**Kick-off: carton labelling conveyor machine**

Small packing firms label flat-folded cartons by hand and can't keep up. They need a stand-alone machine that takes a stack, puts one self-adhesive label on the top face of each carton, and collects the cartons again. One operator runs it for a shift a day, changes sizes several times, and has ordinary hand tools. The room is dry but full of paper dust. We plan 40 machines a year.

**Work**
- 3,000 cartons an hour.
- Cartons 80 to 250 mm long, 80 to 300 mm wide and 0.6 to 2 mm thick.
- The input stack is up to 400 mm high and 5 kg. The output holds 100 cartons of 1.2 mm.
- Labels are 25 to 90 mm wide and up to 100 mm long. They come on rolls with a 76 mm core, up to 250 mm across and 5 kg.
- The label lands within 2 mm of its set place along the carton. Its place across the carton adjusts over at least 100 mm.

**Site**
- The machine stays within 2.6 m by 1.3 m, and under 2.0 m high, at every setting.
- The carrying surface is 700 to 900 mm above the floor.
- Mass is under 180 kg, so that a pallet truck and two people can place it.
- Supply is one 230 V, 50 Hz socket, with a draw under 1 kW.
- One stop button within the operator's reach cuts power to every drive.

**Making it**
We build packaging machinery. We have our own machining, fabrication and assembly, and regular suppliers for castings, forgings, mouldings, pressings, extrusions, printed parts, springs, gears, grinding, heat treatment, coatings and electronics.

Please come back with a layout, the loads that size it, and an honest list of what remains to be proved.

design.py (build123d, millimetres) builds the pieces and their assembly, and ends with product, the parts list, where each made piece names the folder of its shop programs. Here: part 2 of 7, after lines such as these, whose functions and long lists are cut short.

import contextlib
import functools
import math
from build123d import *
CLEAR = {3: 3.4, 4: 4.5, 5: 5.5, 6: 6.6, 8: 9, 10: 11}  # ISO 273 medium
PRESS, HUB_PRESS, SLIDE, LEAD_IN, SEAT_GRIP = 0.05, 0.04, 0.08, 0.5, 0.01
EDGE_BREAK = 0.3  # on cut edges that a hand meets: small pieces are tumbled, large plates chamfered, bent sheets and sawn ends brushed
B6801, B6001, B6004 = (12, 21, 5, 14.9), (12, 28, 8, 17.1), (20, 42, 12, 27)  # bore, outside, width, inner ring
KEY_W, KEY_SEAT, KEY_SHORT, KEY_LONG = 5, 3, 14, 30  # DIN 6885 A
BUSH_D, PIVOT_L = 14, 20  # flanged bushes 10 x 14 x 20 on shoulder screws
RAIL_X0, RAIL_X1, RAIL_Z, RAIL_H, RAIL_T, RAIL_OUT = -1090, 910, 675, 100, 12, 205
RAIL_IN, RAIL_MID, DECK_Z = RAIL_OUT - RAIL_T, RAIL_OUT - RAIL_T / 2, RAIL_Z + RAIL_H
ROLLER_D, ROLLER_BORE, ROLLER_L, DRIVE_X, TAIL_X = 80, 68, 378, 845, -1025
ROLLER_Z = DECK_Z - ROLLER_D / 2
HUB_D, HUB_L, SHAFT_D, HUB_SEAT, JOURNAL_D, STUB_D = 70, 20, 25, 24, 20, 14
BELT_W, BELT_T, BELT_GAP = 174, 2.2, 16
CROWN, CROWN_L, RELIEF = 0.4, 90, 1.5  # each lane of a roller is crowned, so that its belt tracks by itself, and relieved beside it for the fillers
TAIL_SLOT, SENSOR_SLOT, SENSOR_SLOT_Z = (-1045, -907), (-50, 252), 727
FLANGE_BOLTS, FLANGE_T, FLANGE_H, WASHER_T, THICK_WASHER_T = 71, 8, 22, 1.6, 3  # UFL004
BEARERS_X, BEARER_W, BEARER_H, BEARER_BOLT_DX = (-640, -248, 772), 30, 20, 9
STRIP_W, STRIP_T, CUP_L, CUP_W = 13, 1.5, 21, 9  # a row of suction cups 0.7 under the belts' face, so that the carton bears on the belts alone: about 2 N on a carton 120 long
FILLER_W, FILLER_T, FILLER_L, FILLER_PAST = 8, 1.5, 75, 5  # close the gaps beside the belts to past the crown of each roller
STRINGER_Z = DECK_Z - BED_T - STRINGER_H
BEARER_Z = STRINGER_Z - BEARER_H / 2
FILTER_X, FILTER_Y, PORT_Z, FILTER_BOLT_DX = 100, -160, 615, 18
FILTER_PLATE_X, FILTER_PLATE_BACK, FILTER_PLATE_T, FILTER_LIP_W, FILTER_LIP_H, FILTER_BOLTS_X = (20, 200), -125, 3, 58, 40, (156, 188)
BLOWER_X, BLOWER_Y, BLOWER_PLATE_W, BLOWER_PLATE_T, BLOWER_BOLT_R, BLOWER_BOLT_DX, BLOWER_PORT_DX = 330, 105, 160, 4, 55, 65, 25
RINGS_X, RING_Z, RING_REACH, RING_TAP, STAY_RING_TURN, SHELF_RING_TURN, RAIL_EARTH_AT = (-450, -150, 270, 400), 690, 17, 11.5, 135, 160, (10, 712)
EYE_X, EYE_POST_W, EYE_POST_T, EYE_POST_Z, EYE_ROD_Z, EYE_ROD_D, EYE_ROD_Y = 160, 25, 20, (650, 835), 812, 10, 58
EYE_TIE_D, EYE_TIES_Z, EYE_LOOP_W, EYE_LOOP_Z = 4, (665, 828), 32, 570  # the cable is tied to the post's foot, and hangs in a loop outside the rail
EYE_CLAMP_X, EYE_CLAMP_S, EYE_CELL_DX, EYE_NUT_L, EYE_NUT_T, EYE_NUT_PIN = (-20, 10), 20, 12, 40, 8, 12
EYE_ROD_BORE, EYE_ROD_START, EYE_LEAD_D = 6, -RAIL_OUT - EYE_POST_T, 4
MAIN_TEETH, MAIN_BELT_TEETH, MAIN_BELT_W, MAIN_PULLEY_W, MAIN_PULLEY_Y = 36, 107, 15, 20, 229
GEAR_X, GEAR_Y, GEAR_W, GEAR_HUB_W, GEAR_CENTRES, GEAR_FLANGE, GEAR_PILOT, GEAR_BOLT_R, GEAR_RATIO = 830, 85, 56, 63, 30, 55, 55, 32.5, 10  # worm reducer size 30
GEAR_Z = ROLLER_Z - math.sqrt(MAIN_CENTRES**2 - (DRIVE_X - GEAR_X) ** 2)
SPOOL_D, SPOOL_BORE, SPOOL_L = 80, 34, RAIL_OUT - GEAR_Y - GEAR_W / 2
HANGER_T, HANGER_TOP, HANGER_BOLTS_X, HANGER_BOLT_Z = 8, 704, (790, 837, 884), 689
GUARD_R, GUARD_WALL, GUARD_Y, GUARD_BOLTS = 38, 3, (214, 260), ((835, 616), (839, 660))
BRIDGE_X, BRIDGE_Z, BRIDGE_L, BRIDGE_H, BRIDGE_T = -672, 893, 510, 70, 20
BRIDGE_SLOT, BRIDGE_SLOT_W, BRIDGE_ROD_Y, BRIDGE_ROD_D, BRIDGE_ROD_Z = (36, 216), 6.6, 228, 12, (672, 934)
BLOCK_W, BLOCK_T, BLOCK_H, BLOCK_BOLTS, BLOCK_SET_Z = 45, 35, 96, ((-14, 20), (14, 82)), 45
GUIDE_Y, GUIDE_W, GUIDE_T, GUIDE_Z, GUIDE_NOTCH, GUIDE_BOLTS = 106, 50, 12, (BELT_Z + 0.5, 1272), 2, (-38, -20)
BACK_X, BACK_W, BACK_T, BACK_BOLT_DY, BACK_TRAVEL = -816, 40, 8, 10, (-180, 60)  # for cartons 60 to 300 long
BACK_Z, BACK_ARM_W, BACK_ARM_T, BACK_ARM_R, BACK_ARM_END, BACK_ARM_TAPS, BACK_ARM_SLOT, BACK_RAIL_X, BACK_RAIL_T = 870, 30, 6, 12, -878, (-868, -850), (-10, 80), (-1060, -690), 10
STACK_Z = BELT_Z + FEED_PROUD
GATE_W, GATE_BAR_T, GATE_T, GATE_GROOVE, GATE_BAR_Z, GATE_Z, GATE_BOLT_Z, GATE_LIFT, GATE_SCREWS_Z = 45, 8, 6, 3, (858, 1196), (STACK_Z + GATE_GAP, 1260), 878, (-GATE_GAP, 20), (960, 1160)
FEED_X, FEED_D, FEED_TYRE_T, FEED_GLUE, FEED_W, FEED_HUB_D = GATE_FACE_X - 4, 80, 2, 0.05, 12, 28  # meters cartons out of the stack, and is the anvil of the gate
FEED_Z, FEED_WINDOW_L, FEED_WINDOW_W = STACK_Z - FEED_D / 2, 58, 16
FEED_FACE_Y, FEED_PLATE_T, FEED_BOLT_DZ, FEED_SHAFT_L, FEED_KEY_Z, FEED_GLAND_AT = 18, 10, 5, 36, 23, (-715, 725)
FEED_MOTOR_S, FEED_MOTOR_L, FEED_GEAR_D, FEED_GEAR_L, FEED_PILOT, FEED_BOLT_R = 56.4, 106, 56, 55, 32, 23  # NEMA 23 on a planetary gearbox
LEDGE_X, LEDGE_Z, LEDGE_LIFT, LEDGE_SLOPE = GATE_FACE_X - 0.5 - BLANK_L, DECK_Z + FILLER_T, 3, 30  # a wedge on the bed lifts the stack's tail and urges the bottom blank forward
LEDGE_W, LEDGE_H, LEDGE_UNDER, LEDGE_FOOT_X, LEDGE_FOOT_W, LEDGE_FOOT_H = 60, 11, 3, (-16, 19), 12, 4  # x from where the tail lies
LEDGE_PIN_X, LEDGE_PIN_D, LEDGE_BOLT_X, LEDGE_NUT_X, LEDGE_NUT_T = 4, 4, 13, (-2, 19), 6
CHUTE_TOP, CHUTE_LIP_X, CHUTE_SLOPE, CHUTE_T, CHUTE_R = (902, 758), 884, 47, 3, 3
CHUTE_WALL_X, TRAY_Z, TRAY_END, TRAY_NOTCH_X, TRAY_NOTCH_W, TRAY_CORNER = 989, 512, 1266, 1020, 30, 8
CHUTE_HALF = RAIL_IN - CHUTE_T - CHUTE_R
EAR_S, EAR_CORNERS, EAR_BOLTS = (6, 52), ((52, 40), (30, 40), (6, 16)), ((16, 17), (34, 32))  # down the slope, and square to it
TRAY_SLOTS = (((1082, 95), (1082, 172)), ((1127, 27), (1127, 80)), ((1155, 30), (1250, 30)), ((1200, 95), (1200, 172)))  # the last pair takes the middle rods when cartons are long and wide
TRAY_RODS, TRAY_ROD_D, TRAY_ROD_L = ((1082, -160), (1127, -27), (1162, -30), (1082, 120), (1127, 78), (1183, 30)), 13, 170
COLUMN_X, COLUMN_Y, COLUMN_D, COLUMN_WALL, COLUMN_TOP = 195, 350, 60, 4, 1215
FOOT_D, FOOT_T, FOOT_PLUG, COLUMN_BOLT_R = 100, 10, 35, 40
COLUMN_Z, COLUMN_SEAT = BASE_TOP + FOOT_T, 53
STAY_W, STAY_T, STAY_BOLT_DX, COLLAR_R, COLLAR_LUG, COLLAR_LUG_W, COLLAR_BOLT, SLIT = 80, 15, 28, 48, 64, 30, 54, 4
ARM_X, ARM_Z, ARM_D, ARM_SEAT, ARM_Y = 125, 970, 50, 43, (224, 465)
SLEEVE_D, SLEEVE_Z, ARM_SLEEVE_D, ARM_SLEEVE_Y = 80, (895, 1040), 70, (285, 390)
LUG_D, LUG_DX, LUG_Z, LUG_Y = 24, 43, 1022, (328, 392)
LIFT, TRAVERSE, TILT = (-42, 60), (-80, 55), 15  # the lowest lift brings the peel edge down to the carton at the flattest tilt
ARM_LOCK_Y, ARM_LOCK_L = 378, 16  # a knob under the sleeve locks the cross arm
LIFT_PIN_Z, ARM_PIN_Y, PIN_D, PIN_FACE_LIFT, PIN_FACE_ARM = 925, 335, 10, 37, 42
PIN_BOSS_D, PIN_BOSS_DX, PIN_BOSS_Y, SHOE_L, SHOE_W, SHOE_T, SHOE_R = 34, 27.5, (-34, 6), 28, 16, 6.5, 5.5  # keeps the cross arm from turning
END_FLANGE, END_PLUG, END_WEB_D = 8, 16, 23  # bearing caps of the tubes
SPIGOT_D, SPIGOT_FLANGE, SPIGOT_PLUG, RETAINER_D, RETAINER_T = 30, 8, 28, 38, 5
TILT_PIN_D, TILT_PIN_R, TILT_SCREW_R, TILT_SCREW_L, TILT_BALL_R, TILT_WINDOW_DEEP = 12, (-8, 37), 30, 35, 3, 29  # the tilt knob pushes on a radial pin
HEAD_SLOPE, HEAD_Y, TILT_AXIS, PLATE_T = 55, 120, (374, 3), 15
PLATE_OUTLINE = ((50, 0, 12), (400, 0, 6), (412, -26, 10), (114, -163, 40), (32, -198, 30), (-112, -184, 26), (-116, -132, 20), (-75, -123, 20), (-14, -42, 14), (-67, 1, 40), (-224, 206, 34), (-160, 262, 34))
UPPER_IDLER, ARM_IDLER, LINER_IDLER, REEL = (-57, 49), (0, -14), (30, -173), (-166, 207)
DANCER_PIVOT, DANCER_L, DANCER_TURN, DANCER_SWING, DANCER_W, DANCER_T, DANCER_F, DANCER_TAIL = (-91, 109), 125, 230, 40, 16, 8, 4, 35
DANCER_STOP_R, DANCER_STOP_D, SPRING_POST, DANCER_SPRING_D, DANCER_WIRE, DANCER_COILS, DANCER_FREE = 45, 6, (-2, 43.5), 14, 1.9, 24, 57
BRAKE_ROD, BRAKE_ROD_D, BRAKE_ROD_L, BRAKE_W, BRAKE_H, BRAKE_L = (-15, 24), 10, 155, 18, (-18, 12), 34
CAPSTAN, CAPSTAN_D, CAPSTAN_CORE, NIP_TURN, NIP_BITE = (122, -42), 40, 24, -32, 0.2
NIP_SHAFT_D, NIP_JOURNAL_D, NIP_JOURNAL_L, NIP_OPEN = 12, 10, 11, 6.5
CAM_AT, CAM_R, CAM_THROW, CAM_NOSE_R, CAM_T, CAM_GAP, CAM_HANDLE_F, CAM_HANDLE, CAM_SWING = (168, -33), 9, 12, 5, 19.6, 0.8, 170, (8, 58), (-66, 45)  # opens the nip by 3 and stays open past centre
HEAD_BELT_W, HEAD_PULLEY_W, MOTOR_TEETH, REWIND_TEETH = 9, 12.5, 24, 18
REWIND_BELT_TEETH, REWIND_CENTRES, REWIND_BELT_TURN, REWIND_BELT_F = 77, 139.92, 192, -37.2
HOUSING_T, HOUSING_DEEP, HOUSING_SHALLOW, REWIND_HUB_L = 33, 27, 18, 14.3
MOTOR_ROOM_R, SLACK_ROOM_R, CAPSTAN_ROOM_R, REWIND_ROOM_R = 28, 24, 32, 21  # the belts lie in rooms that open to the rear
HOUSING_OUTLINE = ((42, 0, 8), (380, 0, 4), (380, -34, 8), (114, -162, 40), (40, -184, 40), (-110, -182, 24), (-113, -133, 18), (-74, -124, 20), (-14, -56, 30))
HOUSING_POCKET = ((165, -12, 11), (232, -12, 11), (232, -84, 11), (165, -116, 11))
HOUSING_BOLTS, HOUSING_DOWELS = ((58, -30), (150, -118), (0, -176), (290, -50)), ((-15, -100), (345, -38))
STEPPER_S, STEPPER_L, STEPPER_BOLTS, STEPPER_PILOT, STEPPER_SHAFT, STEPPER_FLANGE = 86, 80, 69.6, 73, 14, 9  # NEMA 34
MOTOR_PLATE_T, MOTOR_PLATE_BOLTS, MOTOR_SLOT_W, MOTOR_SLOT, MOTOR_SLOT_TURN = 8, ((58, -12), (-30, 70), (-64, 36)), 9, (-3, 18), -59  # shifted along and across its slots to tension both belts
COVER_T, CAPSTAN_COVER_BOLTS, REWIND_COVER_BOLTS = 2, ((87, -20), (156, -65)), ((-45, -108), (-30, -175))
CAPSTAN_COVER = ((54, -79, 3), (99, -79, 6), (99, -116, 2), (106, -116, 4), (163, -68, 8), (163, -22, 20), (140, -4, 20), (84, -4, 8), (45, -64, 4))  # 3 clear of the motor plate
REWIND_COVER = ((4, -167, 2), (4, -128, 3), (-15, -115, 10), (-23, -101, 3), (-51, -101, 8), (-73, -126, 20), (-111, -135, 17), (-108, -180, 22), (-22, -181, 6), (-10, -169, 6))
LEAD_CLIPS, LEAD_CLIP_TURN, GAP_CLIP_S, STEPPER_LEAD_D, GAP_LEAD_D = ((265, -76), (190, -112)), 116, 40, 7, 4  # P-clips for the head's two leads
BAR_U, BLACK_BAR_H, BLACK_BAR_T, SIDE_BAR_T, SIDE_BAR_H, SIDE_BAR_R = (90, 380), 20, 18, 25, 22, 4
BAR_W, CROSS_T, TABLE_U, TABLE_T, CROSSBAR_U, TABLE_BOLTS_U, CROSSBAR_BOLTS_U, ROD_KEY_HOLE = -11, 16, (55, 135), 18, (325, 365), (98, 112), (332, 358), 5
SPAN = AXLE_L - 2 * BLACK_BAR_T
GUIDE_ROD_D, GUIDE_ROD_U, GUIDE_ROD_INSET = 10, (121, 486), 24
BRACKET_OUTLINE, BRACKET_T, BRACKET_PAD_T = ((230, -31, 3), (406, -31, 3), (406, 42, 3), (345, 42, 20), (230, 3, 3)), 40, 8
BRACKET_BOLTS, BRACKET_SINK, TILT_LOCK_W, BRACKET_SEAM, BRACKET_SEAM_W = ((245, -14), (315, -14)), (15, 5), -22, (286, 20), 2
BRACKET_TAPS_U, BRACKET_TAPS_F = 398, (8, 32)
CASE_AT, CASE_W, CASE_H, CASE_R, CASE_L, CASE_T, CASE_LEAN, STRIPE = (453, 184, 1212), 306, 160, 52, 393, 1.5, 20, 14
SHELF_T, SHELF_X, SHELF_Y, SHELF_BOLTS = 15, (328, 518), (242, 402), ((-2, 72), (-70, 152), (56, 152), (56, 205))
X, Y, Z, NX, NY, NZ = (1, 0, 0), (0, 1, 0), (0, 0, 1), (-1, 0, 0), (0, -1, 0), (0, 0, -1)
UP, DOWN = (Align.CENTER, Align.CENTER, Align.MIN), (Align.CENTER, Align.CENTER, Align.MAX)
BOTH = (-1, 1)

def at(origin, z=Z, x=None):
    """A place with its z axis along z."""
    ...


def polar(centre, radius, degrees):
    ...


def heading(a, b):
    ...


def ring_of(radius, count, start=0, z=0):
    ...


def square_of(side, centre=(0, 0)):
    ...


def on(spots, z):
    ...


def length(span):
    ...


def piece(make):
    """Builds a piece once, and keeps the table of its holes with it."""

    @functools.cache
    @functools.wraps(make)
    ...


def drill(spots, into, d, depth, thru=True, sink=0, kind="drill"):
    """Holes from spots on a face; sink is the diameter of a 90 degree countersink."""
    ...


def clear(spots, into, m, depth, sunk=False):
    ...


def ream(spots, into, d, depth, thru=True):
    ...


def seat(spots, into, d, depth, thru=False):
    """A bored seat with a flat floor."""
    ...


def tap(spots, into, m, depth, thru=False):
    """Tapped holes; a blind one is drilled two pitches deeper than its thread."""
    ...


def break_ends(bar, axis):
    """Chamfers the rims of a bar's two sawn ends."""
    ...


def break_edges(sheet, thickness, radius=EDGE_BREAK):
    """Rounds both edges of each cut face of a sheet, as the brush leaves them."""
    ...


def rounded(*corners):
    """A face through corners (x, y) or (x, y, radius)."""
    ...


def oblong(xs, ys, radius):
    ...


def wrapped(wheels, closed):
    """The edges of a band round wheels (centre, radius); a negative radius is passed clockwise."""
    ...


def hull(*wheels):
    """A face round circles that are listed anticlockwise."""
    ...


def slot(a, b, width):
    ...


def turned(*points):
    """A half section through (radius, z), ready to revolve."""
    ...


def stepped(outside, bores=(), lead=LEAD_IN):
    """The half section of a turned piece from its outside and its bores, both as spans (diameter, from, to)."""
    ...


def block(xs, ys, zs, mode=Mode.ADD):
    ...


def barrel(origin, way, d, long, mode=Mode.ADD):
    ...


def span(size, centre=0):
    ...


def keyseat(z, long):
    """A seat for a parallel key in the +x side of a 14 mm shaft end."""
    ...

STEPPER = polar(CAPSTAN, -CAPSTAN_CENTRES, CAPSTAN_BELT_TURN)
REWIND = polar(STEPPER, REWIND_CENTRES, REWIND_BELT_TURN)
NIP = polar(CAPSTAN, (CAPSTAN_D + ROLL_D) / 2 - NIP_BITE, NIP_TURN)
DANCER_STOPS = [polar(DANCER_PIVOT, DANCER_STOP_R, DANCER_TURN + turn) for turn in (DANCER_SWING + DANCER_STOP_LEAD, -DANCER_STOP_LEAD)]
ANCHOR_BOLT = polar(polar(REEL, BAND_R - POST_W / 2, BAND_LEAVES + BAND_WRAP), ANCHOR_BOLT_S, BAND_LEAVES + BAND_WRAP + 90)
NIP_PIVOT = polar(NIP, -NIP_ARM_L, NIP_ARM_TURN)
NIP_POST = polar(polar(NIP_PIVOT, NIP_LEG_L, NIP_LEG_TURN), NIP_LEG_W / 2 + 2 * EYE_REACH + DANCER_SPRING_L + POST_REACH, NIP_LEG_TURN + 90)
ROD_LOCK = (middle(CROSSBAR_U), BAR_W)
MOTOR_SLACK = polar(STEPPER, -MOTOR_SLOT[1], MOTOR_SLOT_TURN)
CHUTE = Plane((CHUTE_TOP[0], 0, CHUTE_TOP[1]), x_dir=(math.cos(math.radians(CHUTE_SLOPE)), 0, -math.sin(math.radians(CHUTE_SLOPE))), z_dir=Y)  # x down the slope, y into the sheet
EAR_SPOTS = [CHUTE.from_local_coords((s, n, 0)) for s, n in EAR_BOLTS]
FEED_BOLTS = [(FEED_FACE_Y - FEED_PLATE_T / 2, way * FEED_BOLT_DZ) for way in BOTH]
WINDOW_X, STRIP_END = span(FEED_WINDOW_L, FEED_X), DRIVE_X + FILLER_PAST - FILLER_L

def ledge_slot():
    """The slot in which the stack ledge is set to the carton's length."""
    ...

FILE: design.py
@piece
def make_tail_strip():
    """Covers the tail roller between the belts, and is the track of the stack ledge."""
    with BuildPart() as strip:
        block((TAIL_X - FILLER_PAST, WINDOW_X[0]), span(STRIP_W), (0, FILLER_T))
        extrude(ledge_slot(), FILLER_T, dir=Z, mode=Mode.SUBTRACT)
        break_edges(strip, FILLER_T)
    return strip.part


@piece
def make_nip_filler():
    with BuildPart() as filler:
        extrude(oblong(span(FILLER_L), span(FILLER_W), 1), FILLER_T, dir=Z)
    return filler.part


FEED_SPOTS = [spot[:2] for spot in ring_of(FEED_BOLT_R, 4, 45)]
FEED_RIM, FEED_RIM_D = span(FEED_W, FEED_FACE_Y), FEED_D - 2 * (FEED_TYRE_T + FEED_GLUE)
FEED_SET_Z = (FEED_RIM[1] + FEED_SHAFT_L) / 2


@piece
def make_feed_plate():
    """From the motor's axis and flange; its right edge is screwed to the first bearer."""
    reach, ledge, half = BEARERS_X[0] - BEARER_W / 2 - FEED_X, STRINGER_Z - FEED_Z, FEED_MOTOR_S / 2
    with BuildPart() as plate:
        extrude(rounded((-30, -30, 3), (reach, -30), (reach, ledge), (reach - 10, ledge + 10), (reach - 10, half, 3), (-30, half, 3)), FEED_PLATE_T, dir=Z)
        drill([(0, 0, 0)], Z, FEED_PILOT + 0.4, FEED_PLATE_T)
        clear(on(FEED_SPOTS, FEED_PLATE_T), NZ, 5, FEED_PLATE_T, sunk=True)
        tap([(reach, BEARER_Z + z - FEED_Z, FEED_FACE_Y - y) for y, z in FEED_BOLTS], NX, 5, 12)
    return plate.part


@piece
def make_feed_wheel():
    with BuildPart() as wheel:
        revolve(stepped([(FEED_RIM_D, *FEED_RIM), (FEED_HUB_D, FEED_RIM[1], FEED_SHAFT_L)]), Axis.Z)
        ream([(0, 0, FEED_SHAFT_L)], NZ, STUB_D + 0.02, FEED_SHAFT_L - FEED_RIM[0])
        keyway(FEED_RIM[0], FEED_SHAFT_L)
        tap([(-FEED_HUB_D / 2, 0, FEED_SET_Z)], X, 4, (FEED_HUB_D - STUB_D) / 2 + 1, True)
    return wheel.part


@piece
def make_feed_tyre():
    """70 Shore A, bonded to the rim; so thin that a full stack sinks it 0.2."""
    with BuildPart() as tyre:
        barrel((0, 0, FEED_RIM[0]), Z, FEED_D, FEED_W)
        barrel((0, 0, FEED_RIM[0]), Z, FEED_D - 2 * FEED_TYRE_T, FEED_W, Mode.SUBTRACT)
    return tyre.part


CROWN_Y = span(CROWN_L, (BELT_GAP + BELT_W) / 2)


def roller_lane():
    """(radius, z) along a roller from its middle to its end."""
    r, end, inner, outer = ROLLER_D / 2, ROLLER_L / 2, STRIP_W / 2 + 0.5, BELT_GAP / 2 + BELT_W
    lane = [(r - CROWN, inner + RELIEF), (r, CROWN_Y[0]), (r, CROWN_Y[1]), (r - CROWN, outer)]
    return [(r - RELIEF, 0), (r - RELIEF, inner), *lane, (r - RELIEF, outer + RELIEF), (r - RELIEF, end - LEAD_IN), (r - RELIEF - LEAD_IN, end)]


@piece
def make_roller_tube():
    end, lane = ROLLER_L / 2, roller_lane()
    with BuildPart() as tube:
        revolve(stepped([(ROLLER_D, -end, end)], [(HUB_D, -end, HUB_L - end), (ROLLER_BORE, HUB_L - end, end - HUB_L), (HUB_D, end - HUB_L, end)]), Axis.Z)
        revolve(turned((0, -end), *[(r, -z) for r, z in lane[:0:-1]], *lane, (0, end)), Axis.Z, mode=Mode.INTERSECT)
    return tube.part


@piece
def make_drive_hub():
    with BuildPart() as hub:
        revolve(stepped([(HUB_D + HUB_PRESS, 0, HUB_L)], [(HUB_SEAT, 0, HUB_L)]), Axis.Z)
    return hub.part


@piece
def make_tail_hub():
    floor = HUB_L - B6004[2]
    with BuildPart() as hub:
        revolve(stepped([(HUB_D + HUB_PRESS, 0, HUB_L)], [(SPOOL_BORE, 0, floor), (B6004[1] - SEAT_GRIP, floor, HUB_L)]), Axis.Z)
    return hub.part


PULLEY_END = MAIN_PULLEY_Y + MAIN_PULLEY_W - 0.5
PULLEY_KEY = MAIN_PULLEY_Y + MAIN_PULLEY_W / 2


@piece
def make_drive_shaft():
    end, inner = ROLLER_L / 2, ROLLER_L / 2 - HUB_L
    with BuildPart() as shaft:
        revolve(stepped([(JOURNAL_D, -RAIL_OUT - FLANGE_H, -end), (HUB_SEAT + HUB_PRESS, -end, -inner), (SHAFT_D, -inner, inner), (HUB_SEAT + HUB_PRESS, inner, end), (JOURNAL_D, end, MAIN_PULLEY_Y), (STUB_D, MAIN_PULLEY_Y, PULLEY_END)]), Axis.Z)
        tap([(0, 0, PULLEY_END)], NZ, 5, 12)
        keyseat(PULLEY_KEY, KEY_SHORT)
    return shaft.part


@piece
def make_tail_axle():
    shoulder, flank = ROLLER_L / 2 - B6004[2] - 0.1, RAIL_IN - 0.3
    with BuildPart() as axle:
        revolve(stepped([(STUB_D, -RAIL_OUT - 1, -flank), (JOURNAL_D, -flank, -shoulder), (SHAFT_D, -shoulder, shoulder), (JOURNAL_D, shoulder, flank), (STUB_D, flank, RAIL_OUT + 1)]), Axis.Z)
        tap([(-STUB_D / 2, 0, side * RAIL_MID) for side in BOTH], X, 6, STUB_D, True)
    return axle.part


OUTPUT_Y = (GEAR_Y - GEAR_HUB_W / 2 + 0.5, GEAR_Y + GEAR_HUB_W / 2, RAIL_OUT - B6004[2])


@piece
def make_output_shaft():
    with BuildPart() as shaft:
        revolve(stepped([(STUB_D, *OUTPUT_Y[:2]), (SHAFT_D, *OUTPUT_Y[1:]), (JOURNAL_D, OUTPUT_Y[2], MAIN_PULLEY_Y), (STUB_D, MAIN_PULLEY_Y, PULLEY_END)]), Axis.Z)
        tap([(0, 0, OUTPUT_Y[0])], Z, 5, 12)
        tap([(0, 0, PULLEY_END)], NZ, 5, 12)
        keyseat(GEAR_Y + 5, KEY_LONG)
        keyseat(PULLEY_KEY, KEY_SHORT)
    return shaft.part


@piece
def make_reducer_spool():
    floor = SPOOL_L - B6004[2]
    with BuildPart() as spool:
        revolve(stepped([(SPOOL_D, 0, SPOOL_L)], [(GEAR_PILOT + 0.05, 0, 4), (SPOOL_BORE, 4, floor), (B6004[1] - SEAT_GRIP, floor, SPOOL_L)]), Axis.Z)
        clear(ring_of(GEAR_BOLT_R, 4, 45), Z, 6, SPOOL_L / 2)
        clear(ring_of(GEAR_BOLT_R, 4, 45, SPOOL_L), NZ, 6, SPOOL_L / 2)
    return spool.part


@piece
def make_motor_hanger():
    top = HANGER_TOP - GEAR_Z
    with BuildPart() as hanger:
        extrude(rounded((-45, -45, 20), (45, -45, 20), (68, top, 5), (-54, top, 5)), HANGER_T, dir=Z)
        for x in HANGER_BOLTS_X:  # the slots set the belt's tension
            extrude(slot(*[(x - GEAR_X, HANGER_BOLT_Z - GEAR_Z + way * 2) for way in BOTH], CLEAR[8]), HANGER_T, dir=Z, mode=Mode.SUBTRACT)
        drill([(0, 0, HANGER_T)], NZ, SPOOL_BORE, HANGER_T)
        clear(ring_of(GEAR_BOLT_R, 4, 45, HANGER_T), NZ, 6, HANGER_T)
        tap([(x - GEAR_X, z - GEAR_Z, HANGER_T) for x, z in GUARD_BOLTS], NZ, 5, HANGER_T, True)
    return hanger.part


@piece
def make_belt_guard():
    shafts, deep, feet = ((0, 0), (DRIVE_X - GEAR_X, ROLLER_Z - GEAR_Z)), length(GUARD_Y), GUARD_Y[1] - RAIL_OUT - HANGER_T
    with BuildPart() as guard:
        extrude(slot(*shafts, 2 * (GUARD_R + GUARD_WALL)), deep, dir=Z)
        fillet(guard.edges().group_by(Axis.Z)[0], GUARD_WALL)
        extrude(Plane.XY.offset(GUARD_WALL) * slot(*shafts, 2 * GUARD_R), deep, dir=Z, mode=Mode.SUBTRACT)
        block(span(4 * GUARD_R), span(32, ROLLER_Z - GEAR_Z), (GUARD_Y[1] - RAIL_OUT - FLANGE_T - 7, deep), Mode.SUBTRACT)  # over the flange bearing
        block(span(4 * GUARD_R), span(20, HANGER_BOLT_Z - GEAR_Z), (feet - 6, deep), Mode.SUBTRACT)  # over the hanger's screws
        for x, z in GUARD_BOLTS:  # posts between the belt's runs
            barrel((x - GEAR_X, z - GEAR_Z, 0), Z, 14, feet)
        clear([(x - GEAR_X, z - GEAR_Z, 0) for x, z in GUARD_BOLTS], Z, 5, feet)
    return guard.part


@piece
def make_blower_plate():
    with BuildPart() as plate:
        extrude(oblong(span(BLOWER_PLATE_W), span(2 * RAIL_OUT), 3), BLOWER_PLATE_T, dir=Z)
        clear([(way * BLOWER_BOLT_DX, side * RAIL_MID, BLOWER_PLATE_T) for way in BOTH for side in BOTH], NZ, 5, BLOWER_PLATE_T)
        clear([(x, y + BLOWER_Y, z) for x, y, z in ring_of(BLOWER_BOLT_R, 4, 45, BLOWER_PLATE_T)], NZ, 5, BLOWER_PLATE_T)
    return plate.part


FILTER_RELIEF = (FILTER_PLATE_X[0] + FILTER_LIP_W, FILTER_PLATE_X[0] + FILTER_LIP_W + 4)


@piece
def make_filter_bracket():
    t, front = FILTER_PLATE_T, -RAIL_OUT
    with BuildPart() as bracket:
        section = rounded((FILTER_PLATE_BACK, 0), (front, 0, 2 * t), (front, -FILTER_LIP_H), (front + t, -FILTER_LIP_H), (front + t, -t, t), (FILTER_PLATE_BACK, -t))
        extrude(Plane.YZ.offset(FILTER_PLATE_X[0]) * section, FILTER_LIP_W, dir=X)
        block(FILTER_RELIEF, (front + 3 * t, FILTER_PLATE_BACK), (-t, 0))
        block((FILTER_RELIEF[1], FILTER_PLATE_X[1]), (front, FILTER_PLATE_BACK), (-t, 0))
        clear([(x, -RAIL_MID, 0) for x in FILTER_BOLTS_X] + [(FILTER_X + way * FILTER_BOLT_DX, FILTER_Y, 0) for way in BOTH], NZ, 5, t)
    return bracket.part


@piece
def make_sensor_post():
    with BuildPart() as post:
        block(span(EYE_POST_W), span(EYE_POST_T), EYE_POST_Z)
        clear([(0, -EYE_POST_T / 2, SENSOR_SLOT_Z)], Y, 6, EYE_POST_T)
        drill([(0, -EYE_POST_T / 2, EYE_ROD_Z)], Y, EYE_ROD_D + 0.1, EYE_POST_T)
        tap([(-EYE_POST_W / 2, 0, EYE_ROD_Z)], X, 4, EYE_POST_W / 2, True)  # for the knob that locks the rod
        drill([(0, -EYE_POST_T / 2, z) for z in EYE_TIES_Z], Y, EYE_TIE_D, EYE_POST_T)
    return post.part


@piece
def make_sensor_nut():
    """Its pin runs in the rail's slot and keeps it from turning."""
    with BuildPart() as nut:
        extrude(oblong(span(EYE_NUT_L), span(20), 2), EYE_NUT_T, dir=Z)
        tap([(0, 0, EYE_NUT_T)], NZ, 6, EYE_NUT_T, True)
        ream([(-EYE_NUT_PIN, 0, EYE_NUT_T)], NZ, 8, EYE_NUT_T)
    return nut.part


@piece
def make_sensor_clamp():
    s = EYE_CLAMP_S
    with BuildPart() as clamp:
        block(EYE_CLAMP_X, span(s), span(s))
        drill([(0, s / 2, 0)], NY, EYE_ROD_D + 0.1, s)
        tap([(0, 0, s / 2)], NZ, 4, s / 2, True)
        tap([(EYE_CLAMP_X[0], 0, 0)], X, 5, 10)
    return clamp.part


def tapped_rod(d, long, m, depth):
    Cylinder(d / 2, long, align=UP)
    tap([(0, 0, 0)], Z, m, depth)


@piece
def make_sensor_rod():
    with BuildPart() as rod:
        Cylinder(EYE_ROD_D / 2, EYE_ROD_Y - EYE_ROD_START, align=UP)
        Cylinder(EYE_ROD_BORE / 2, EYE_ROD_Y - EYE_ROD_START, align=UP, mode=Mode.SUBTRACT)
    return rod.part


# ================================================================ magazine
@piece
def make_bridge_block():
    bore_y = RAIL_OUT - BRIDGE_ROD_Y
    with BuildPart() as mount:
        block(span(BLOCK_W), (-BLOCK_T, 0), (0, BLOCK_H))
        drill([(0, bore_y, BLOCK_H)], NZ, BRIDGE_ROD_D + 0.2, BLOCK_H)
        clear([(dx, -BLOCK_T, z) for dx, z in BLOCK_BOLTS], Y, 6, BLOCK_T, sunk=True)
        tap([(0, -BLOCK_T, BLOCK_SET_Z)], Y, 6, BLOCK_T + bore_y, True)
    return mount.part


@piece
def make_bridge_rod():
    with BuildPart() as rod:
        Cylinder(BRIDGE_ROD_D / 2, length(BRIDGE_ROD_Z), align=UP)
    return rod.part


def bridge_slots():
    return [slot((side * BRIDGE_SLOT[0], 0), (side * BRIDGE_SLOT[1], 0), BRIDGE_SLOT_W) for side in BOTH] + [slot((0, GATE_BOLT_Z - BRIDGE_Z + GATE_LIFT[0] + 0.3), (0, GATE_BOLT_Z - BRIDGE_Z + GATE_LIFT[1] - 0.3), BRIDGE_SLOT_W)]


@piece
def make_magazine_bridge():
    """x across the belts, y up, z toward the stack."""
    with BuildPart() as bridge:
        Box(BRIDGE_L, BRIDGE_H, BRIDGE_T, align=UP)
        break_ends(bridge, Axis.X)
        extrude(bridge_slots(), BRIDGE_T, dir=Z, mode=Mode.SUBTRACT)
        block(span(GATE_W + 0.3), span(BRIDGE_H), (BRIDGE_T - GATE_GROOVE, BRIDGE_T), Mode.SUBTRACT)  # guides the gate
        drill([(side * BRIDGE_ROD_Y, BRIDGE_H / 2, BRIDGE_T / 2) for side in BOTH], NY, BRIDGE_ROD_D + 0.2, BRIDGE_H)
        for side in BOTH:
            tap([(side * BRIDGE_L / 2, 0, BRIDGE_T / 2)], (-side, 0, 0), 6, BRIDGE_L / 2 - BRIDGE_ROD_Y, True)
    return bridge.part


@piece
def make_side_guide():
    """x from the bridge's rear face, y up from its slot; the notch rides on the bridge."""
    low, high, jaw = GUIDE_Z[0] - BRIDGE_Z, GUIDE_Z[1] - BRIDGE_Z, BRIDGE_H / 2 + 0.3
    back = GUIDE_NOTCH - GUIDE_W
    with BuildPart() as guide:
        extrude(rounded((back, low, 2), (GUIDE_NOTCH, low, 2), (GUIDE_NOTCH, -jaw), (0, -jaw), (0, jaw), (GUIDE_NOTCH, jaw), (GUIDE_NOTCH, high, 2), (back, high, 2)), GUIDE_T, dir=Z)
        tap([(0, 0, GUIDE_T / 2)], NX, 6, 15)
        tap([(x, BACK_Z - BRIDGE_Z, GUIDE_T) for x in GUIDE_BOLTS], NZ, 5, GUIDE_T, True)  # for the back guide's rail
    return guide.part


BRIDGE_BACK, BRIDGE_FRONT = span(BRIDGE_T, BRIDGE_X)
BACK_ARM_X, BACK_ARM_Y = (BACK_ARM_END, BACK_X - BACK_T), (-BACK_W / 2, GUIDE_Y + GUIDE_T / 2)


def back_rail_slot():
    return slot((BACK_ARM_TAPS[0] + BACK_TRAVEL[0] + 0.3, 0), (BACK_ARM_TAPS[1] + BACK_TRAVEL[1] - 0.3, 0), CLEAR[6])


@piece
def make_back_rail():
    with BuildPart() as rail:
        block(BACK_RAIL_X, span(BACK_ARM_W), (0, BACK_RAIL_T))
        extrude(back_rail_slot(), BACK_RAIL_T, dir=Z, mode=Mode.SUBTRACT)
        clear([(BRIDGE_BACK + x, 0, BACK_RAIL_T) for x in GUIDE_BOLTS], NZ, 5, BACK_RAIL_T)
    return rail.part


@piece
def make_back_arm():
    (x0, x1), (y0, y1), t = BACK_ARM_X, BACK_ARM_Y, BACK_ARM_T
    with BuildPart() as arm:
        extrude(Plane.XY.offset(-BACK_ARM_W / 2) * rounded((x1 - t, y0), (x1, y0), (x1, y1, BACK_ARM_R + t), (x0, y1), (x0, y1 - t), (x1 - t, y1 - t, BACK_ARM_R)), BACK_ARM_W, dir=Z)
        extrude(Plane.YZ.offset(x1) * slot(*[(y, 0) for y in BACK_ARM_SLOT], CLEAR[6]), t, dir=NX, mode=Mode.SUBTRACT)
        tap([(x, y1, 0) for x in BACK_ARM_TAPS], NY, 6, t, True)
    return arm.part


@piece
def make_back_guide():
    with BuildPart() as guide:
        block((-BACK_T, 0), span(BACK_W), (LEDGE_Z + LEDGE_H + 1, GUIDE_Z[1]))
        break_ends(guide, Axis.Z)
        tap([(-BACK_T, side * BACK_BOLT_DY, BACK_Z) for side in BOTH], X, 6, BACK_T, True)
    return guide.part


def ledge_slope(z):
    """The x at which the ledge's slope has the height z."""
    return (STACK_Z + LEDGE_LIFT - LEDGE_Z - z) / math.tan(math.radians(LEDGE_SLOPE))


def ledge_outline():
    (back, front), toe = LEDGE_FOOT_X, ledge_slope(LEDGE_FOOT_H)
    half = [(back, LEDGE_W / 2, 2), (toe, LEDGE_W / 2, 2), (toe, LEDGE_FOOT_W / 2, 6), (front, LEDGE_FOOT_W / 2, 2)]
    return rounded(*half, *[(x, -y, r) for x, y, r in half[::-1]])


@piece
def make_stack_ledge():
    """x from the tail of the bottom blank, z from the foot, which stands between the belts."""
    back, front = LEDGE_FOOT_X
    section = rounded((back, 0), (front, 0), (front, LEDGE_FOOT_H), (ledge_slope(LEDGE_FOOT_H), LEDGE_FOOT_H), (ledge_slope(LEDGE_H), LEDGE_H), (back, LEDGE_H))
    with BuildPart() as ledge:
        extrude(Plane.XZ * section, LEDGE_W / 2, both=True)
        extrude(ledge_outline(), LEDGE_H, dir=Z, mode=Mode.INTERSECT)
        for side in BOTH:  # clear of the belts
            block(LEDGE_FOOT_X, span(LEDGE_W, side * (LEDGE_W + LEDGE_FOOT_W) / 2), (0, LEDGE_UNDER), Mode.SUBTRACT)
        drill([(LEDGE_PIN_X, 0, 0)], Z, LEDGE_PIN_D + 0.1, LEDGE_UNDER, False)
        clear([(LEDGE_BOLT_X, 0, LEDGE_FOOT_H)], NZ, 4, LEDGE_FOOT_H, sunk=True)
    return ledge.part


@piece
def make_ledge_nut():
    """Lies under the bed; its pin runs in the slot and keeps the ledge square."""
    with BuildPart() as nut:
        extrude(oblong(LEDGE_NUT_X, span(LEDGE_FOOT_W), 2), LEDGE_NUT_T, dir=Z)
        ream([(LEDGE_PIN_X, 0, LEDGE_NUT_T)], NZ, LEDGE_PIN_D, LEDGE_NUT_T)
        tap([(LEDGE_BOLT_X, 0, LEDGE_NUT_T)], NZ, 4, LEDGE_NUT_T, True)
    return nut.part


@piece
def make_gate_bar():
    with BuildPart() as bar:
        block((-GATE_BAR_T, 0), span(GATE_W), GATE_BAR_Z)
        tap([(0, 0, GATE_BOLT_Z)], NX, 6, GATE_BAR_T, True)
        tap([(0, 0, z) for z in GATE_SCREWS_Z], NX, 5, GATE_BAR_T, True)
    return bar.part


@piece
def make_gate_strip():
    with BuildPart() as strip:
        block((-GATE_T, 0), span(GATE_W), GATE_Z)
        clear([(-GATE_T, 0, z) for z in GATE_SCREWS_Z], X, 5, GATE_T, sunk=True)
    return strip.part


# ================================================================ chute
CHUTE_RUN = (CHUTE_WALL_X - CHUTE_TOP[0]) / math.cos(math.radians(CHUTE_SLOPE))
CHUTE_KNEE_Z = CHUTE_TOP[1] - CHUTE_RUN * math.sin(math.radians(CHUTE_SLOPE))


def tray_cuts():
    """The slots for the rods and the hand notch, in plan."""
    return [slot((a[0], side * a[1]), (b[0], side * b[1]), CLEAR[5]) for a, b in TRAY_SLOTS for side in BOTH] + [slot((TRAY_NOTCH_X, 0), (TRAY_END + TRAY_NOTCH_W, 0), TRAY_NOTCH_W)]


def ear_outline(start):
    return rounded(*[(s, start) for s in EAR_S], *[(s, n, 5) for s, n in EAR_CORNERS])


@piece
def make_chute():
    """Its lip closes the gap behind the drive roller."""
    t, r, (x, z) = CHUTE_T, CHUTE_R, CHUTE_TOP
    lip = ((x - t * math.tan(math.radians(CHUTE_SLOPE) / 2), z - t, r), (CHUTE_LIP_X, z - t), (CHUTE_LIP_X, z), (x, z, r + t))
    knee = CHUTE_KNEE_Z - t * math.tan(math.radians(90 - CHUTE_SLOPE) / 2)
    with BuildPart() as chute:
        section = rounded(*lip, (CHUTE_WALL_X, CHUTE_KNEE_Z, r + t), (CHUTE_WALL_X, TRAY_Z, r), (TRAY_END, TRAY_Z), (TRAY_END, TRAY_Z - t), (CHUTE_WALL_X - t, TRAY_Z - t, r + t), (CHUTE_WALL_X - t, knee, r))
        extrude(Plane.XZ.offset(-CHUTE_HALF) * section, 2 * CHUTE_HALF, dir=NY)
        extrude([Plane.XY.offset(TRAY_Z) * cut for cut in tray_cuts()], t, dir=NZ, mode=Mode.SUBTRACT)
        fillet(chute.edges().filter_by(Axis.Z).group_by(Axis.X)[-1], TRAY_CORNER)
        break_edges(chute, t)
        for side in BOTH:  # ears that are screwed inside the rails
            root = Axis(CHUTE.from_local_coords((0, r + t, side * CHUTE_HALF)), CHUTE.x_dir)
            ear = CHUTE.offset(side * (RAIL_IN - t)) * ear_outline(r + t)
            extrude(ear, t, dir=(0, side, 0))
            edge = Face(Wire.make_polygon([CHUTE.from_local_coords((s, n, side * CHUTE_HALF)) for s, n in ((EAR_S[0], 0), (EAR_S[1], 0), (EAR_S[1], t), (EAR_S[0], t))]))
            revolve(edge, -root if side > 0 else root, 90)
            extrude(edge, EDGE_BREAK, dir=(0, -side, 0))
            clear([(spot.X, side * (RAIL_IN - t), spot.Z) for spot in EAR_SPOTS], (0, side, 0), 5, t)
    return chute.part


@piece
def make_tray_rod():
    with BuildPart() as rod:
        revolve(turned((0, 0), (TRAY_ROD_D / 2, 0), (TRAY_ROD_D / 2, TRAY_ROD_L - 3), (TRAY_ROD_D / 2 - 3, TRAY_ROD_L), (0, TRAY_ROD_L)), Axis.Z)
        tap([(0, 0, 0)], Z, 5, 12)
    return rod.part


# ================================================================ column and cross arm
def slotted_tube(d, long, seat_d, first_seat, opening):
    """A tube with a seat in each end and, in its +x side, the slot in which the nut's pin runs."""
    revolve(stepped([(d, 0, long)], [(seat_d, 0, first_seat), (d - 2 * COLUMN_WALL, first_seat, long - END_PLUG - 1), (seat_d, long - END_PLUG - 1, long)]), Axis.Z)
    extrude(Plane.YZ.offset(d / 2 - COLUMN_WALL - 2) * opening, COLUMN_WALL + 2, dir=X, mode=Mode.SUBTRACT)


def lift_slot():
    low, high = (LIFT_PIN_Z - COLUMN_Z + z for z in LIFT)
    return slot((0, low + 0.1), (0, high - 0.1), PIN_D + 0.2)


def arm_slot():
    far, near = (ARM_PIN_Y - ARM_Y[0] - y for y in TRAVERSE)
    return oblong(span(SHOE_W + 0.1), (near - SHOE_L / 2, far + SHOE_L / 2), SHOE_R - 0.3)


def shoe_outline():
    return oblong(span(SHOE_L), span(SHOE_W), SHOE_R)


@piece
def make_slide_block():
    with BuildPart() as shoe:
        extrude(shoe_outline(), SHOE_T, dir=Z)
        ream([(0, 0, SHOE_T)], NZ, PIN_D + 0.02, SHOE_T)
    return shoe.part

@piece
def make_column():
    with BuildPart() as column:
        slotted_tube(COLUMN_D, COLUMN_TOP - COLUMN_Z, COLUMN_SEAT, FOOT_PLUG + 1, lift_slot())
    return column.part


@piece
def make_cross_arm():
    with BuildPart() as arm:
        slotted_tube(ARM_D, length(ARM_Y), ARM_SEAT, SPIGOT_PLUG + 1, arm_slot())
    return arm.part


@piece
def make_column_foot():
    with BuildPart() as foot:
        revolve(stepped([(FOOT_D, 0, FOOT_T), (COLUMN_SEAT + PRESS, FOOT_T, FOOT_T + FOOT_PLUG)]), Axis.Z)
        clear(ring_of(COLUMN_BOLT_R, 2, 90), Z, 6, FOOT_T)
    return foot.part


def bearing_cap(d, seat_d):
    """Closes a tube and carries the two bearings of its screw."""
    inner, outer = B6001[2] - END_PLUG, END_FLANGE - B6001[2]
    revolve(stepped([(seat_d + PRESS, -END_PLUG, 0), (d, 0, END_FLANGE)], [(B6001[1] - SEAT_GRIP, -END_PLUG, inner), (END_WEB_D, inner, outer), (B6001[1] - SEAT_GRIP, outer, END_FLANGE)]), Axis.Z)


@piece
def make_column_cap():
    with BuildPart() as cap:
        bearing_cap(COLUMN_D, COLUMN_SEAT)
    return cap.part


@piece
def make_arm_cap():
    with BuildPart() as cap:
        bearing_cap(ARM_D - 1, ARM_SEAT)
    return cap.part


@piece
def make_tilt_spigot():
    tip = SPIGOT_FLANGE + BRACKET_T + 0.2
    with BuildPart() as spigot:
        revolve(stepped([(ARM_SEAT - SLIDE, -SPIGOT_PLUG, 0), (ARM_D, 0, SPIGOT_FLANGE), (SPIGOT_D - 0.04, SPIGOT_FLANGE, tip)]), Axis.Z)
        tap([(0, 0, tip)], NZ, 6, (BRACKET_T - TILT_PIN_D) / 2 + 2, True)
        ream([(SPIGOT_D / 2, 0, SPIGOT_FLANGE + BRACKET_T / 2)], NX, TILT_PIN_D + 0.02, SPIGOT_D / 2 - TILT_PIN_R[0], False)
    return spigot.part


@piece
def make_tilt_retainer():
    with BuildPart() as retainer:
        Cylinder(RETAINER_D / 2, RETAINER_T, align=UP)
        clear([(0, 0, RETAINER_T)], NZ, 6, RETAINER_T, sunk=True)
    return retainer.part


CLAMP_DX, CLAMP_Z = ARM_X - COLUMN_X, tuple(z - ARM_Z for z in SLEEVE_Z)
CLAMP_Y, CLAMP_LUG_Y = (tuple(y - COLUMN_Y for y in ys) for ys in (ARM_SLEEVE_Y, LUG_Y))
DRAFT, PIN_BOSS_REACH = 1.5, PIN_BOSS_DX + PIN_BOSS_D / 2


def drafted(x, z, d, ys):
    """A boss along y that tapers both ways from the parting plane."""
    for y in ys:
        with Locations(at((x, 0, z), (0, math.copysign(1, y), 0))):
            Cone(d / 2, d / 2 - abs(y) * math.tan(math.radians(DRAFT)), abs(y), align=UP)


def cross_clamp_bosses():
    drafted(CLAMP_DX, 0, ARM_SLEEVE_D + 2, CLAMP_Y)
    drafted(CLAMP_DX / 2, 0, 46, span(56))
    drafted(CLAMP_DX - PIN_BOSS_DX, 0, PIN_BOSS_D, PIN_BOSS_Y)
    drafted(LUG_DX, LUG_Z - ARM_Z, LUG_D + 2, CLAMP_LUG_Y)


@piece
def make_cross_clamp():
    """z along the column, y along the cross arm."""
    with BuildPart() as clamp:
        barrel((0, 0, CLAMP_Z[0]), Z, SLEEVE_D, length(CLAMP_Z))
        cross_clamp_bosses()
        barrel((0, 0, CLAMP_Z[0]), Z, COLUMN_D + SLIDE, length(CLAMP_Z), Mode.SUBTRACT)
        barrel((CLAMP_DX, CLAMP_Y[0], 0), Y, ARM_D + SLIDE, length(CLAMP_Y), Mode.SUBTRACT)
        block((0, LUG_DX + LUG_D), span(SLIT), CLAMP_Z, Mode.SUBTRACT)
        clear([(LUG_DX, CLAMP_LUG_Y[1], LUG_Z - ARM_Z)], NY, 8, CLAMP_LUG_Y[1])
        tap([(LUG_DX, CLAMP_LUG_Y[0], LUG_Z - ARM_Z)], Y, 8, -CLAMP_LUG_Y[0], True)
        seat([(0, SLEEVE_D / 2, LIFT_PIN_Z - ARM_Z)], NY, 18, SLEEVE_D / 2 - PIN_FACE_LIFT)  # seats of the nuts' pins
        ream([(0, PIN_FACE_LIFT, LIFT_PIN_Z - ARM_Z)], NY, PIN_D + 0.02, 10)
        seat([(CLAMP_DX - PIN_BOSS_REACH, ARM_PIN_Y - COLUMN_Y, 0)], X, 18, PIN_BOSS_REACH - PIN_FACE_ARM)
        ream([(CLAMP_DX - PIN_FACE_ARM, ARM_PIN_Y - COLUMN_Y, 0)], X, PIN_D + 0.02, PIN_FACE_ARM - ARM_D / 2 + 2)
        tap([(CLAMP_DX, ARM_LOCK_Y - COLUMN_Y, -ARM_SLEEVE_D / 2 - 1)], Z, 8, (ARM_SLEEVE_D - ARM_D) / 2 + 3, True)
        tap([(CLAMP_DX - PIN_BOSS_REACH, 0, 0)], X, 5, RING_TAP)  # for the ring that carries the head's leads
    return clamp.part


def split_collar(thick, ring_turn):
    """Adds the eye that grips the column, with a thread for a cable ring; its slit points to +y."""
    barrel((0, 0, 0), Z, 2 * COLLAR_R, thick)
    extrude(oblong(span(COLLAR_LUG_W), (0, COLLAR_LUG), 3), thick, dir=Z)
    seat([(0, 0, thick)], NZ, COLUMN_D + 0.05, thick, True)
    block(span(SLIT), (0, COLLAR_LUG), (0, thick), Mode.SUBTRACT)
    clear([(-COLLAR_LUG_W / 2, COLLAR_BOLT, thick / 2)], X, 6, COLLAR_LUG_W / 2)
    tap([(SLIT / 2, COLLAR_BOLT, thick / 2)], X, 6, (COLLAR_LUG_W - SLIT) / 2, True)
    tap([(*polar((0, 0), COLLAR_R, ring_turn), thick / 2)], (*polar((0, 0), -1, ring_turn), 0), 5, RING_TAP)


@piece
def make_column_stay():
    with BuildPart() as stay:
        extrude(rounded((-STAY_W / 2, 0), (-STAY_W / 2, RAIL_IN - COLUMN_Y - 5, 3), (STAY_W / 2, RAIL_IN - COLUMN_Y - 5, 3), (STAY_W / 2, 0)), STAY_T, dir=Z)
        split_collar(STAY_T, STAY_RING_TURN)
        clear([(way * STAY_BOLT_DX, RAIL_MID - COLUMN_Y, STAY_T) for way in BOTH], NZ, 6, STAY_T)
    return stay.part


@piece
def make_controller_shelf():
    (x0, x1), (y0, y1) = (x - COLUMN_X for x in SHELF_X), (y - COLUMN_Y for y in SHELF_Y)
    with BuildPart() as shelf:
        extrude(rounded((0, -COLLAR_R), (x0, y0, 20), (x1, y0, 10), (x1, y1, 10), (x0, y1, 20), (COLLAR_R - 5, 15), (0, 15)), SHELF_T, dir=Z)
        split_collar(SHELF_T, SHELF_RING_TURN)
        tap([(CASE_AT[0] + x - COLUMN_X, CASE_AT[1] + y - COLUMN_Y, SHELF_T) for x, y in SHELF_BOLTS], NZ, 6, SHELF_T, True)
    return shelf.part


# ================================================================ label head
BAR_BOLTS = [(u, BAR_W) for u in TABLE_BOLTS_U + CROSSBAR_BOLTS_U]
PLATE_EDGE_TURN = heading(PLATE_OUTLINE[2], PLATE_OUTLINE[3])
GAP_CLIP, PLATE_EDGE_OUT = polar(PLATE_OUTLINE[2], GAP_CLIP_S, PLATE_EDGE_TURN), (*polar((0, 0), 1, PLATE_EDGE_TURN + 90), 0)


def clip_reach(d):
    """From the axis of a cable to the screw of its P-clip."""
    return d / 2 + 8


@piece
def make_head_plate():
    """z from its rear face."""
    t = PLATE_T
    with BuildPart() as plate:
        extrude(rounded(*PLATE_OUTLINE), t, dir=Z)
        clear(on([UPPER_IDLER, ARM_IDLER, LINER_IDLER, REEL], 0), Z, 6, t, sunk=True)
        clear(on([BRAKE_ROD, ANCHOR_BOLT, *BAR_BOLTS], 0), Z, 5, t, sunk=True)
        drill(on([ROD_LOCK], 0), Z, ROD_KEY_HOLE, t)
        drill(on([CAPSTAN, REWIND], 0), Z, END_WEB_D, t)
        seat(on([CAPSTAN, REWIND], t), NZ, B6001[1] - SEAT_GRIP, B6001[2])
        ream(on([DANCER_PIVOT], 0), Z, BUSH_D, t)
        ream(on(DANCER_STOPS, 0), Z, DANCER_STOP_D, t)
        ream(on([NIP_PIVOT], t), NZ, NIP_JOURNAL_D, t)
        ream(on(HOUSING_DOWELS, 0), Z, 5, 9, False)
        tap(on(HOUSING_BOLTS, 0), Z, 6, t, True)
        tap(on(BRACKET_BOLTS, 0), Z, 8, t, True)
        tap(on([polar(GAP_CLIP, clip_reach(GAP_LEAD_D), PLATE_EDGE_TURN)], t / 2), tuple(-Vector(PLATE_EDGE_OUT)), 4, 9)
        tap(on([SPRING_POST, NIP_POST], 0), Z, 5, t, True)
    return plate.part


def belt_rooms():
    """The rooms of the two belts, each with its depth; both let the motor slide to the slack end of its slots."""
    tight, slack = (STEPPER, MOTOR_ROOM_R), (MOTOR_SLACK, SLACK_ROOM_R)
    return [(hull(tight, slack, (REWIND, REWIND_ROOM_R)), HOUSING_SHALLOW), (hull(slack, tight, (CAPSTAN, CAPSTAN_ROOM_R)), HOUSING_T)]


def rewind_screw_turn():
    """The way of the rewind pulley's set screw: the groove that points most nearly at the housing's end."""
    groove, step = far_groove(MOTOR_TEETH, REWIND_TEETH, REWIND_CENTRES, REWIND_BELT_TURN), 360 / REWIND_TEETH
    return groove + step * round((180 - groove) / step)


STEPPER_SPOTS, MOTOR_PLATE_SPOTS = square_of(STEPPER_BOLTS), [(STEPPER[0] + u, STEPPER[1] + w) for u, w in MOTOR_PLATE_BOLTS]


def dowel_slot():
    """The far dowel only clocks the housing: its slot points at the near one."""
    near, far = HOUSING_DOWELS
    turn = heading(near, far)
    return slot(polar(far, -2, turn), polar(far, 2, turn), 5.02)


@piece
def make_belt_housing():
    """z from its rear face. It stays on the head plate: the belts go in from the rear, under covers."""
    t, turn, key_reach = HOUSING_T, rewind_screw_turn(), REWIND_ROOM_R + 6
    with BuildPart() as housing:
        extrude(rounded(*HOUSING_OUTLINE), t, dir=Z)
        for room, deep in belt_rooms():
            extrude(room, deep, dir=Z, mode=Mode.SUBTRACT)
        extrude(Plane.XY.offset(t) * rounded(*HOUSING_POCKET), HOUSING_DEEP, dir=NZ, mode=Mode.SUBTRACT)  # saves weight
        seat(on([REWIND], HOUSING_SHALLOW), Z, B6001[1] - SEAT_GRIP, B6001[2])
        seat(on([REWIND], HOUSING_SHALLOW + B6001[2]), Z, END_WEB_D, t - HOUSING_SHALLOW - B6001[2], True)
        drill(on([polar(REWIND, key_reach, turn)], REWIND_BELT_F + PLATE_T + t), (*polar((0, 0), -1, turn), 0), ROD_KEY_HOLE, 8)  # for the key of the rewind pulley's set screw
        ream(on(HOUSING_DOWELS[:1], t), NZ, 5.02, 9, False)
        extrude(Plane.XY.offset(t) * dowel_slot(), 9, dir=NZ, mode=Mode.SUBTRACT)
        clear(on(HOUSING_BOLTS, t), NZ, 6, t)
        clear(on(BRACKET_BOLTS, t), NZ, 8, t)
        drill(on([ROD_LOCK], t), NZ, ROD_KEY_HOLE, t)
        tap(on(MOTOR_PLATE_SPOTS, 0), Z, 6, 13)
        tap(on([*CAPSTAN_COVER_BOLTS, *REWIND_COVER_BOLTS, *[polar(clip, clip_reach(STEPPER_LEAD_D), LEAD_CLIP_TURN) for clip in LEAD_CLIPS]], 0), Z, 4, 9)
    return housing.part


def belt_cover(corners, bolts):
    extrude(rounded(*corners), COVER_T, dir=Z)
    clear(on(bolts, 0), Z, 4, COVER_T)


@piece
def make_capstan_cover():
    with BuildPart() as cover:
        belt_cover(CAPSTAN_COVER, CAPSTAN_COVER_BOLTS)
    return cover.part


@piece
def make_rewind_cover():
    with BuildPart() as cover:
        belt_cover(REWIND_COVER, REWIND_COVER_BOLTS)
    return cover.part


@piece
def make_motor_plate():
    """From the motor's axis, z from its flange."""
    t, slots = MOTOR_PLATE_T, [[polar(bolt, s, MOTOR_SLOT_TURN) for s in MOTOR_SLOT] for bolt in MOTOR_PLATE_BOLTS]
    with BuildPart() as plate:
        extrude(oblong(span(STEPPER_S + 2), span(STEPPER_S + 2), 6), t, dir=Z)
        for ends in slots:
            extrude(hull(((0, 0), 25), (ends[0], 11)), t, dir=Z)
            extrude(hull(((0, 0), 25), (ends[1], 11)), t, dir=Z)
            extrude(slot(*ends, 22), t, dir=Z)
        extrude([slot(*ends, MOTOR_SLOT_W) for ends in slots], t, dir=Z, mode=Mode.SUBTRACT)
        drill([(0, 0, 0)], Z, STEPPER_PILOT + 0.4, t)
        tap(on(STEPPER_SPOTS, 0), Z, 6, t, True)
    return plate.part


def tilt_window():
    """The slot in the bracket's top in which the tilt pin swings; its ends are the stops."""
    reach = TILT_PIN_R[1] * math.sin(math.radians(TILT)) + TILT_PIN_D / 2 * math.cos(math.radians(TILT))
    wide, top = TILT_PIN_D + 0.6, BRACKET_OUTLINE[2][1]
    return Plane.XZ.offset(-top) * slot(*[(TILT_AXIS[0] + side * (reach - wide / 2), BRACKET_T / 2) for side in BOTH], wide)


@piece
def make_head_bracket():
    """z from its rear face."""
    t, (u, w), nose = BRACKET_T, TILT_AXIS, BRACKET_OUTLINE[2][0]
    with BuildPart() as bracket:
        extrude(rounded(*BRACKET_OUTLINE), t, dir=Z)
        seat([(u, w, 0)], Z, SPIGOT_D, t, True)
        extrude(tilt_window(), TILT_WINDOW_DEEP, dir=NY, mode=Mode.SUBTRACT)
        block(span(SLIT, u), (BRACKET_OUTLINE[0][1], w), (0, t), Mode.SUBTRACT)  # a screw across this slit locks the tilt
        block(span(BRACKET_SEAM_W, BRACKET_SEAM[0]), (BRACKET_SEAM[1], BRACKET_OUTLINE[2][1]), (0, t), Mode.SUBTRACT)
        clear([(nose, TILT_LOCK_W, t / 2)], NX, 8, nose - u)
        tap([(u - SLIT / 2, TILT_LOCK_W, t / 2)], NX, 8, 19)
        seat(on(BRACKET_BOLTS, 0), Z, *BRACKET_SINK)
        clear(on(BRACKET_BOLTS, BRACKET_SINK[1]), Z, 8, t - BRACKET_SINK[1])
        tap([(BRACKET_TAPS_U, BRACKET_OUTLINE[2][1], f) for f in BRACKET_TAPS_F], NY, 5, 8)
        drill(on([ROD_LOCK], 0), Z, ROD_KEY_HOLE, t)
        tap([(nose, w + TILT_SCREW_R, t / 2)], NX, 8, nose - u - TILT_PIN_D, True)
    return bracket.part


@piece
def make_bracket_pad():
    with BuildPart() as pad:
        extrude(slot(*BRACKET_BOLTS, 28), BRACKET_PAD_T, dir=Z)
        clear(on(BRACKET_BOLTS, BRACKET_PAD_T), NZ, 8, BRACKET_PAD_T)
    return pad.part


def side_bar_outline():
    (u0, u1), r = BAR_U, SIDE_BAR_R + 2
    return Face(Wire(wrapped([((u0 + r, -r), r), (CAPSTAN, 22), (NIP_PIVOT, 12), (NIP, 28), ((NIP[0] + 42, -SIDE_BAR_H - 12), -12), ((u1 - r, r - SIDE_BAR_H), r), ((u1 - r, -r), r)], True)))


@piece
def make_side_bar():
    """z from its inner face."""
    t = SIDE_BAR_T
    with BuildPart() as bar:
        extrude(side_bar_outline(), t, dir=Z)
        fillet(bar.edges().group_by(Axis.Z)[-1], SIDE_BAR_R)
        seat(on([CAPSTAN], 0), Z, B6001[1] - SEAT_GRIP, B6001[2])
        seat(on([CAPSTAN], B6001[2]), Z, END_WEB_D, 1)
        clear(on(BAR_BOLTS, t), NZ, 5, t, sunk=True)
        drill(on([ROD_LOCK], t), NZ, ROD_KEY_HOLE, t)
        ream(on([NIP_PIVOT], 0), Z, NIP_JOURNAL_D, NIP_JOURNAL_L + 2, False)
        tap(on([CAM_AT], 0), Z, 8, 11)
    return bar.part


@piece
def make_black_bar():
    with BuildPart() as bar:
        block(BAR_U, (-BLACK_BAR_H, 0), (0, BLACK_BAR_T))
        clear(on(BAR_BOLTS, BLACK_BAR_T), NZ, 5, BLACK_BAR_T)
        drill(on([ROD_LOCK], BLACK_BAR_T), NZ, ROD_KEY_HOLE, BLACK_BAR_T)  # for the key of the guide rod's set screw
    return bar.part


RODS_F = (GUIDE_ROD_INSET, SPAN - GUIDE_ROD_INSET)


def cross_piece(us, ws, bolts_u):
    """A bar between the black bars, tapped at both ends."""
    block(us, ws, (0, SPAN))
    tap([(u, BAR_W, 0) for u in bolts_u], Z, 5, 14)
    tap([(u, BAR_W, SPAN) for u in bolts_u], NZ, 5, 14)


@piece
def make_web_table():
    with BuildPart() as table:
        cross_piece(TABLE_U, (-TABLE_T, 0), TABLE_BOLTS_U)
        drill([(TABLE_U[1], BAR_W, f) for f in RODS_F], NX, GUIDE_ROD_D + 0.1, TABLE_U[1] - GUIDE_ROD_U[0] + 1, False)
    return table.part


@piece
def make_arm_crossbar():
    with BuildPart() as bar:
        cross_piece(CROSSBAR_U, span(CROSS_T, BAR_W), CROSSBAR_BOLTS_U)
        drill([(CROSSBAR_U[1], BAR_W, f) for f in RODS_F], NX, GUIDE_ROD_D + 0.1, length(CROSSBAR_U))
        tap([(*ROD_LOCK, 0)], Z, 5, GUIDE_ROD_INSET, True)  # set screws for the rods
        tap([(*ROD_LOCK, SPAN)], NZ, 5, GUIDE_ROD_INSET, True)
    return bar.part


@piece
def make_guide_rod():
    with BuildPart() as rod:
        Cylinder(GUIDE_ROD_D / 2, length(GUIDE_ROD_U), align=UP)
    return rod.part


PEEL_BLOCK_W = span(CROSS_T, BAR_W)
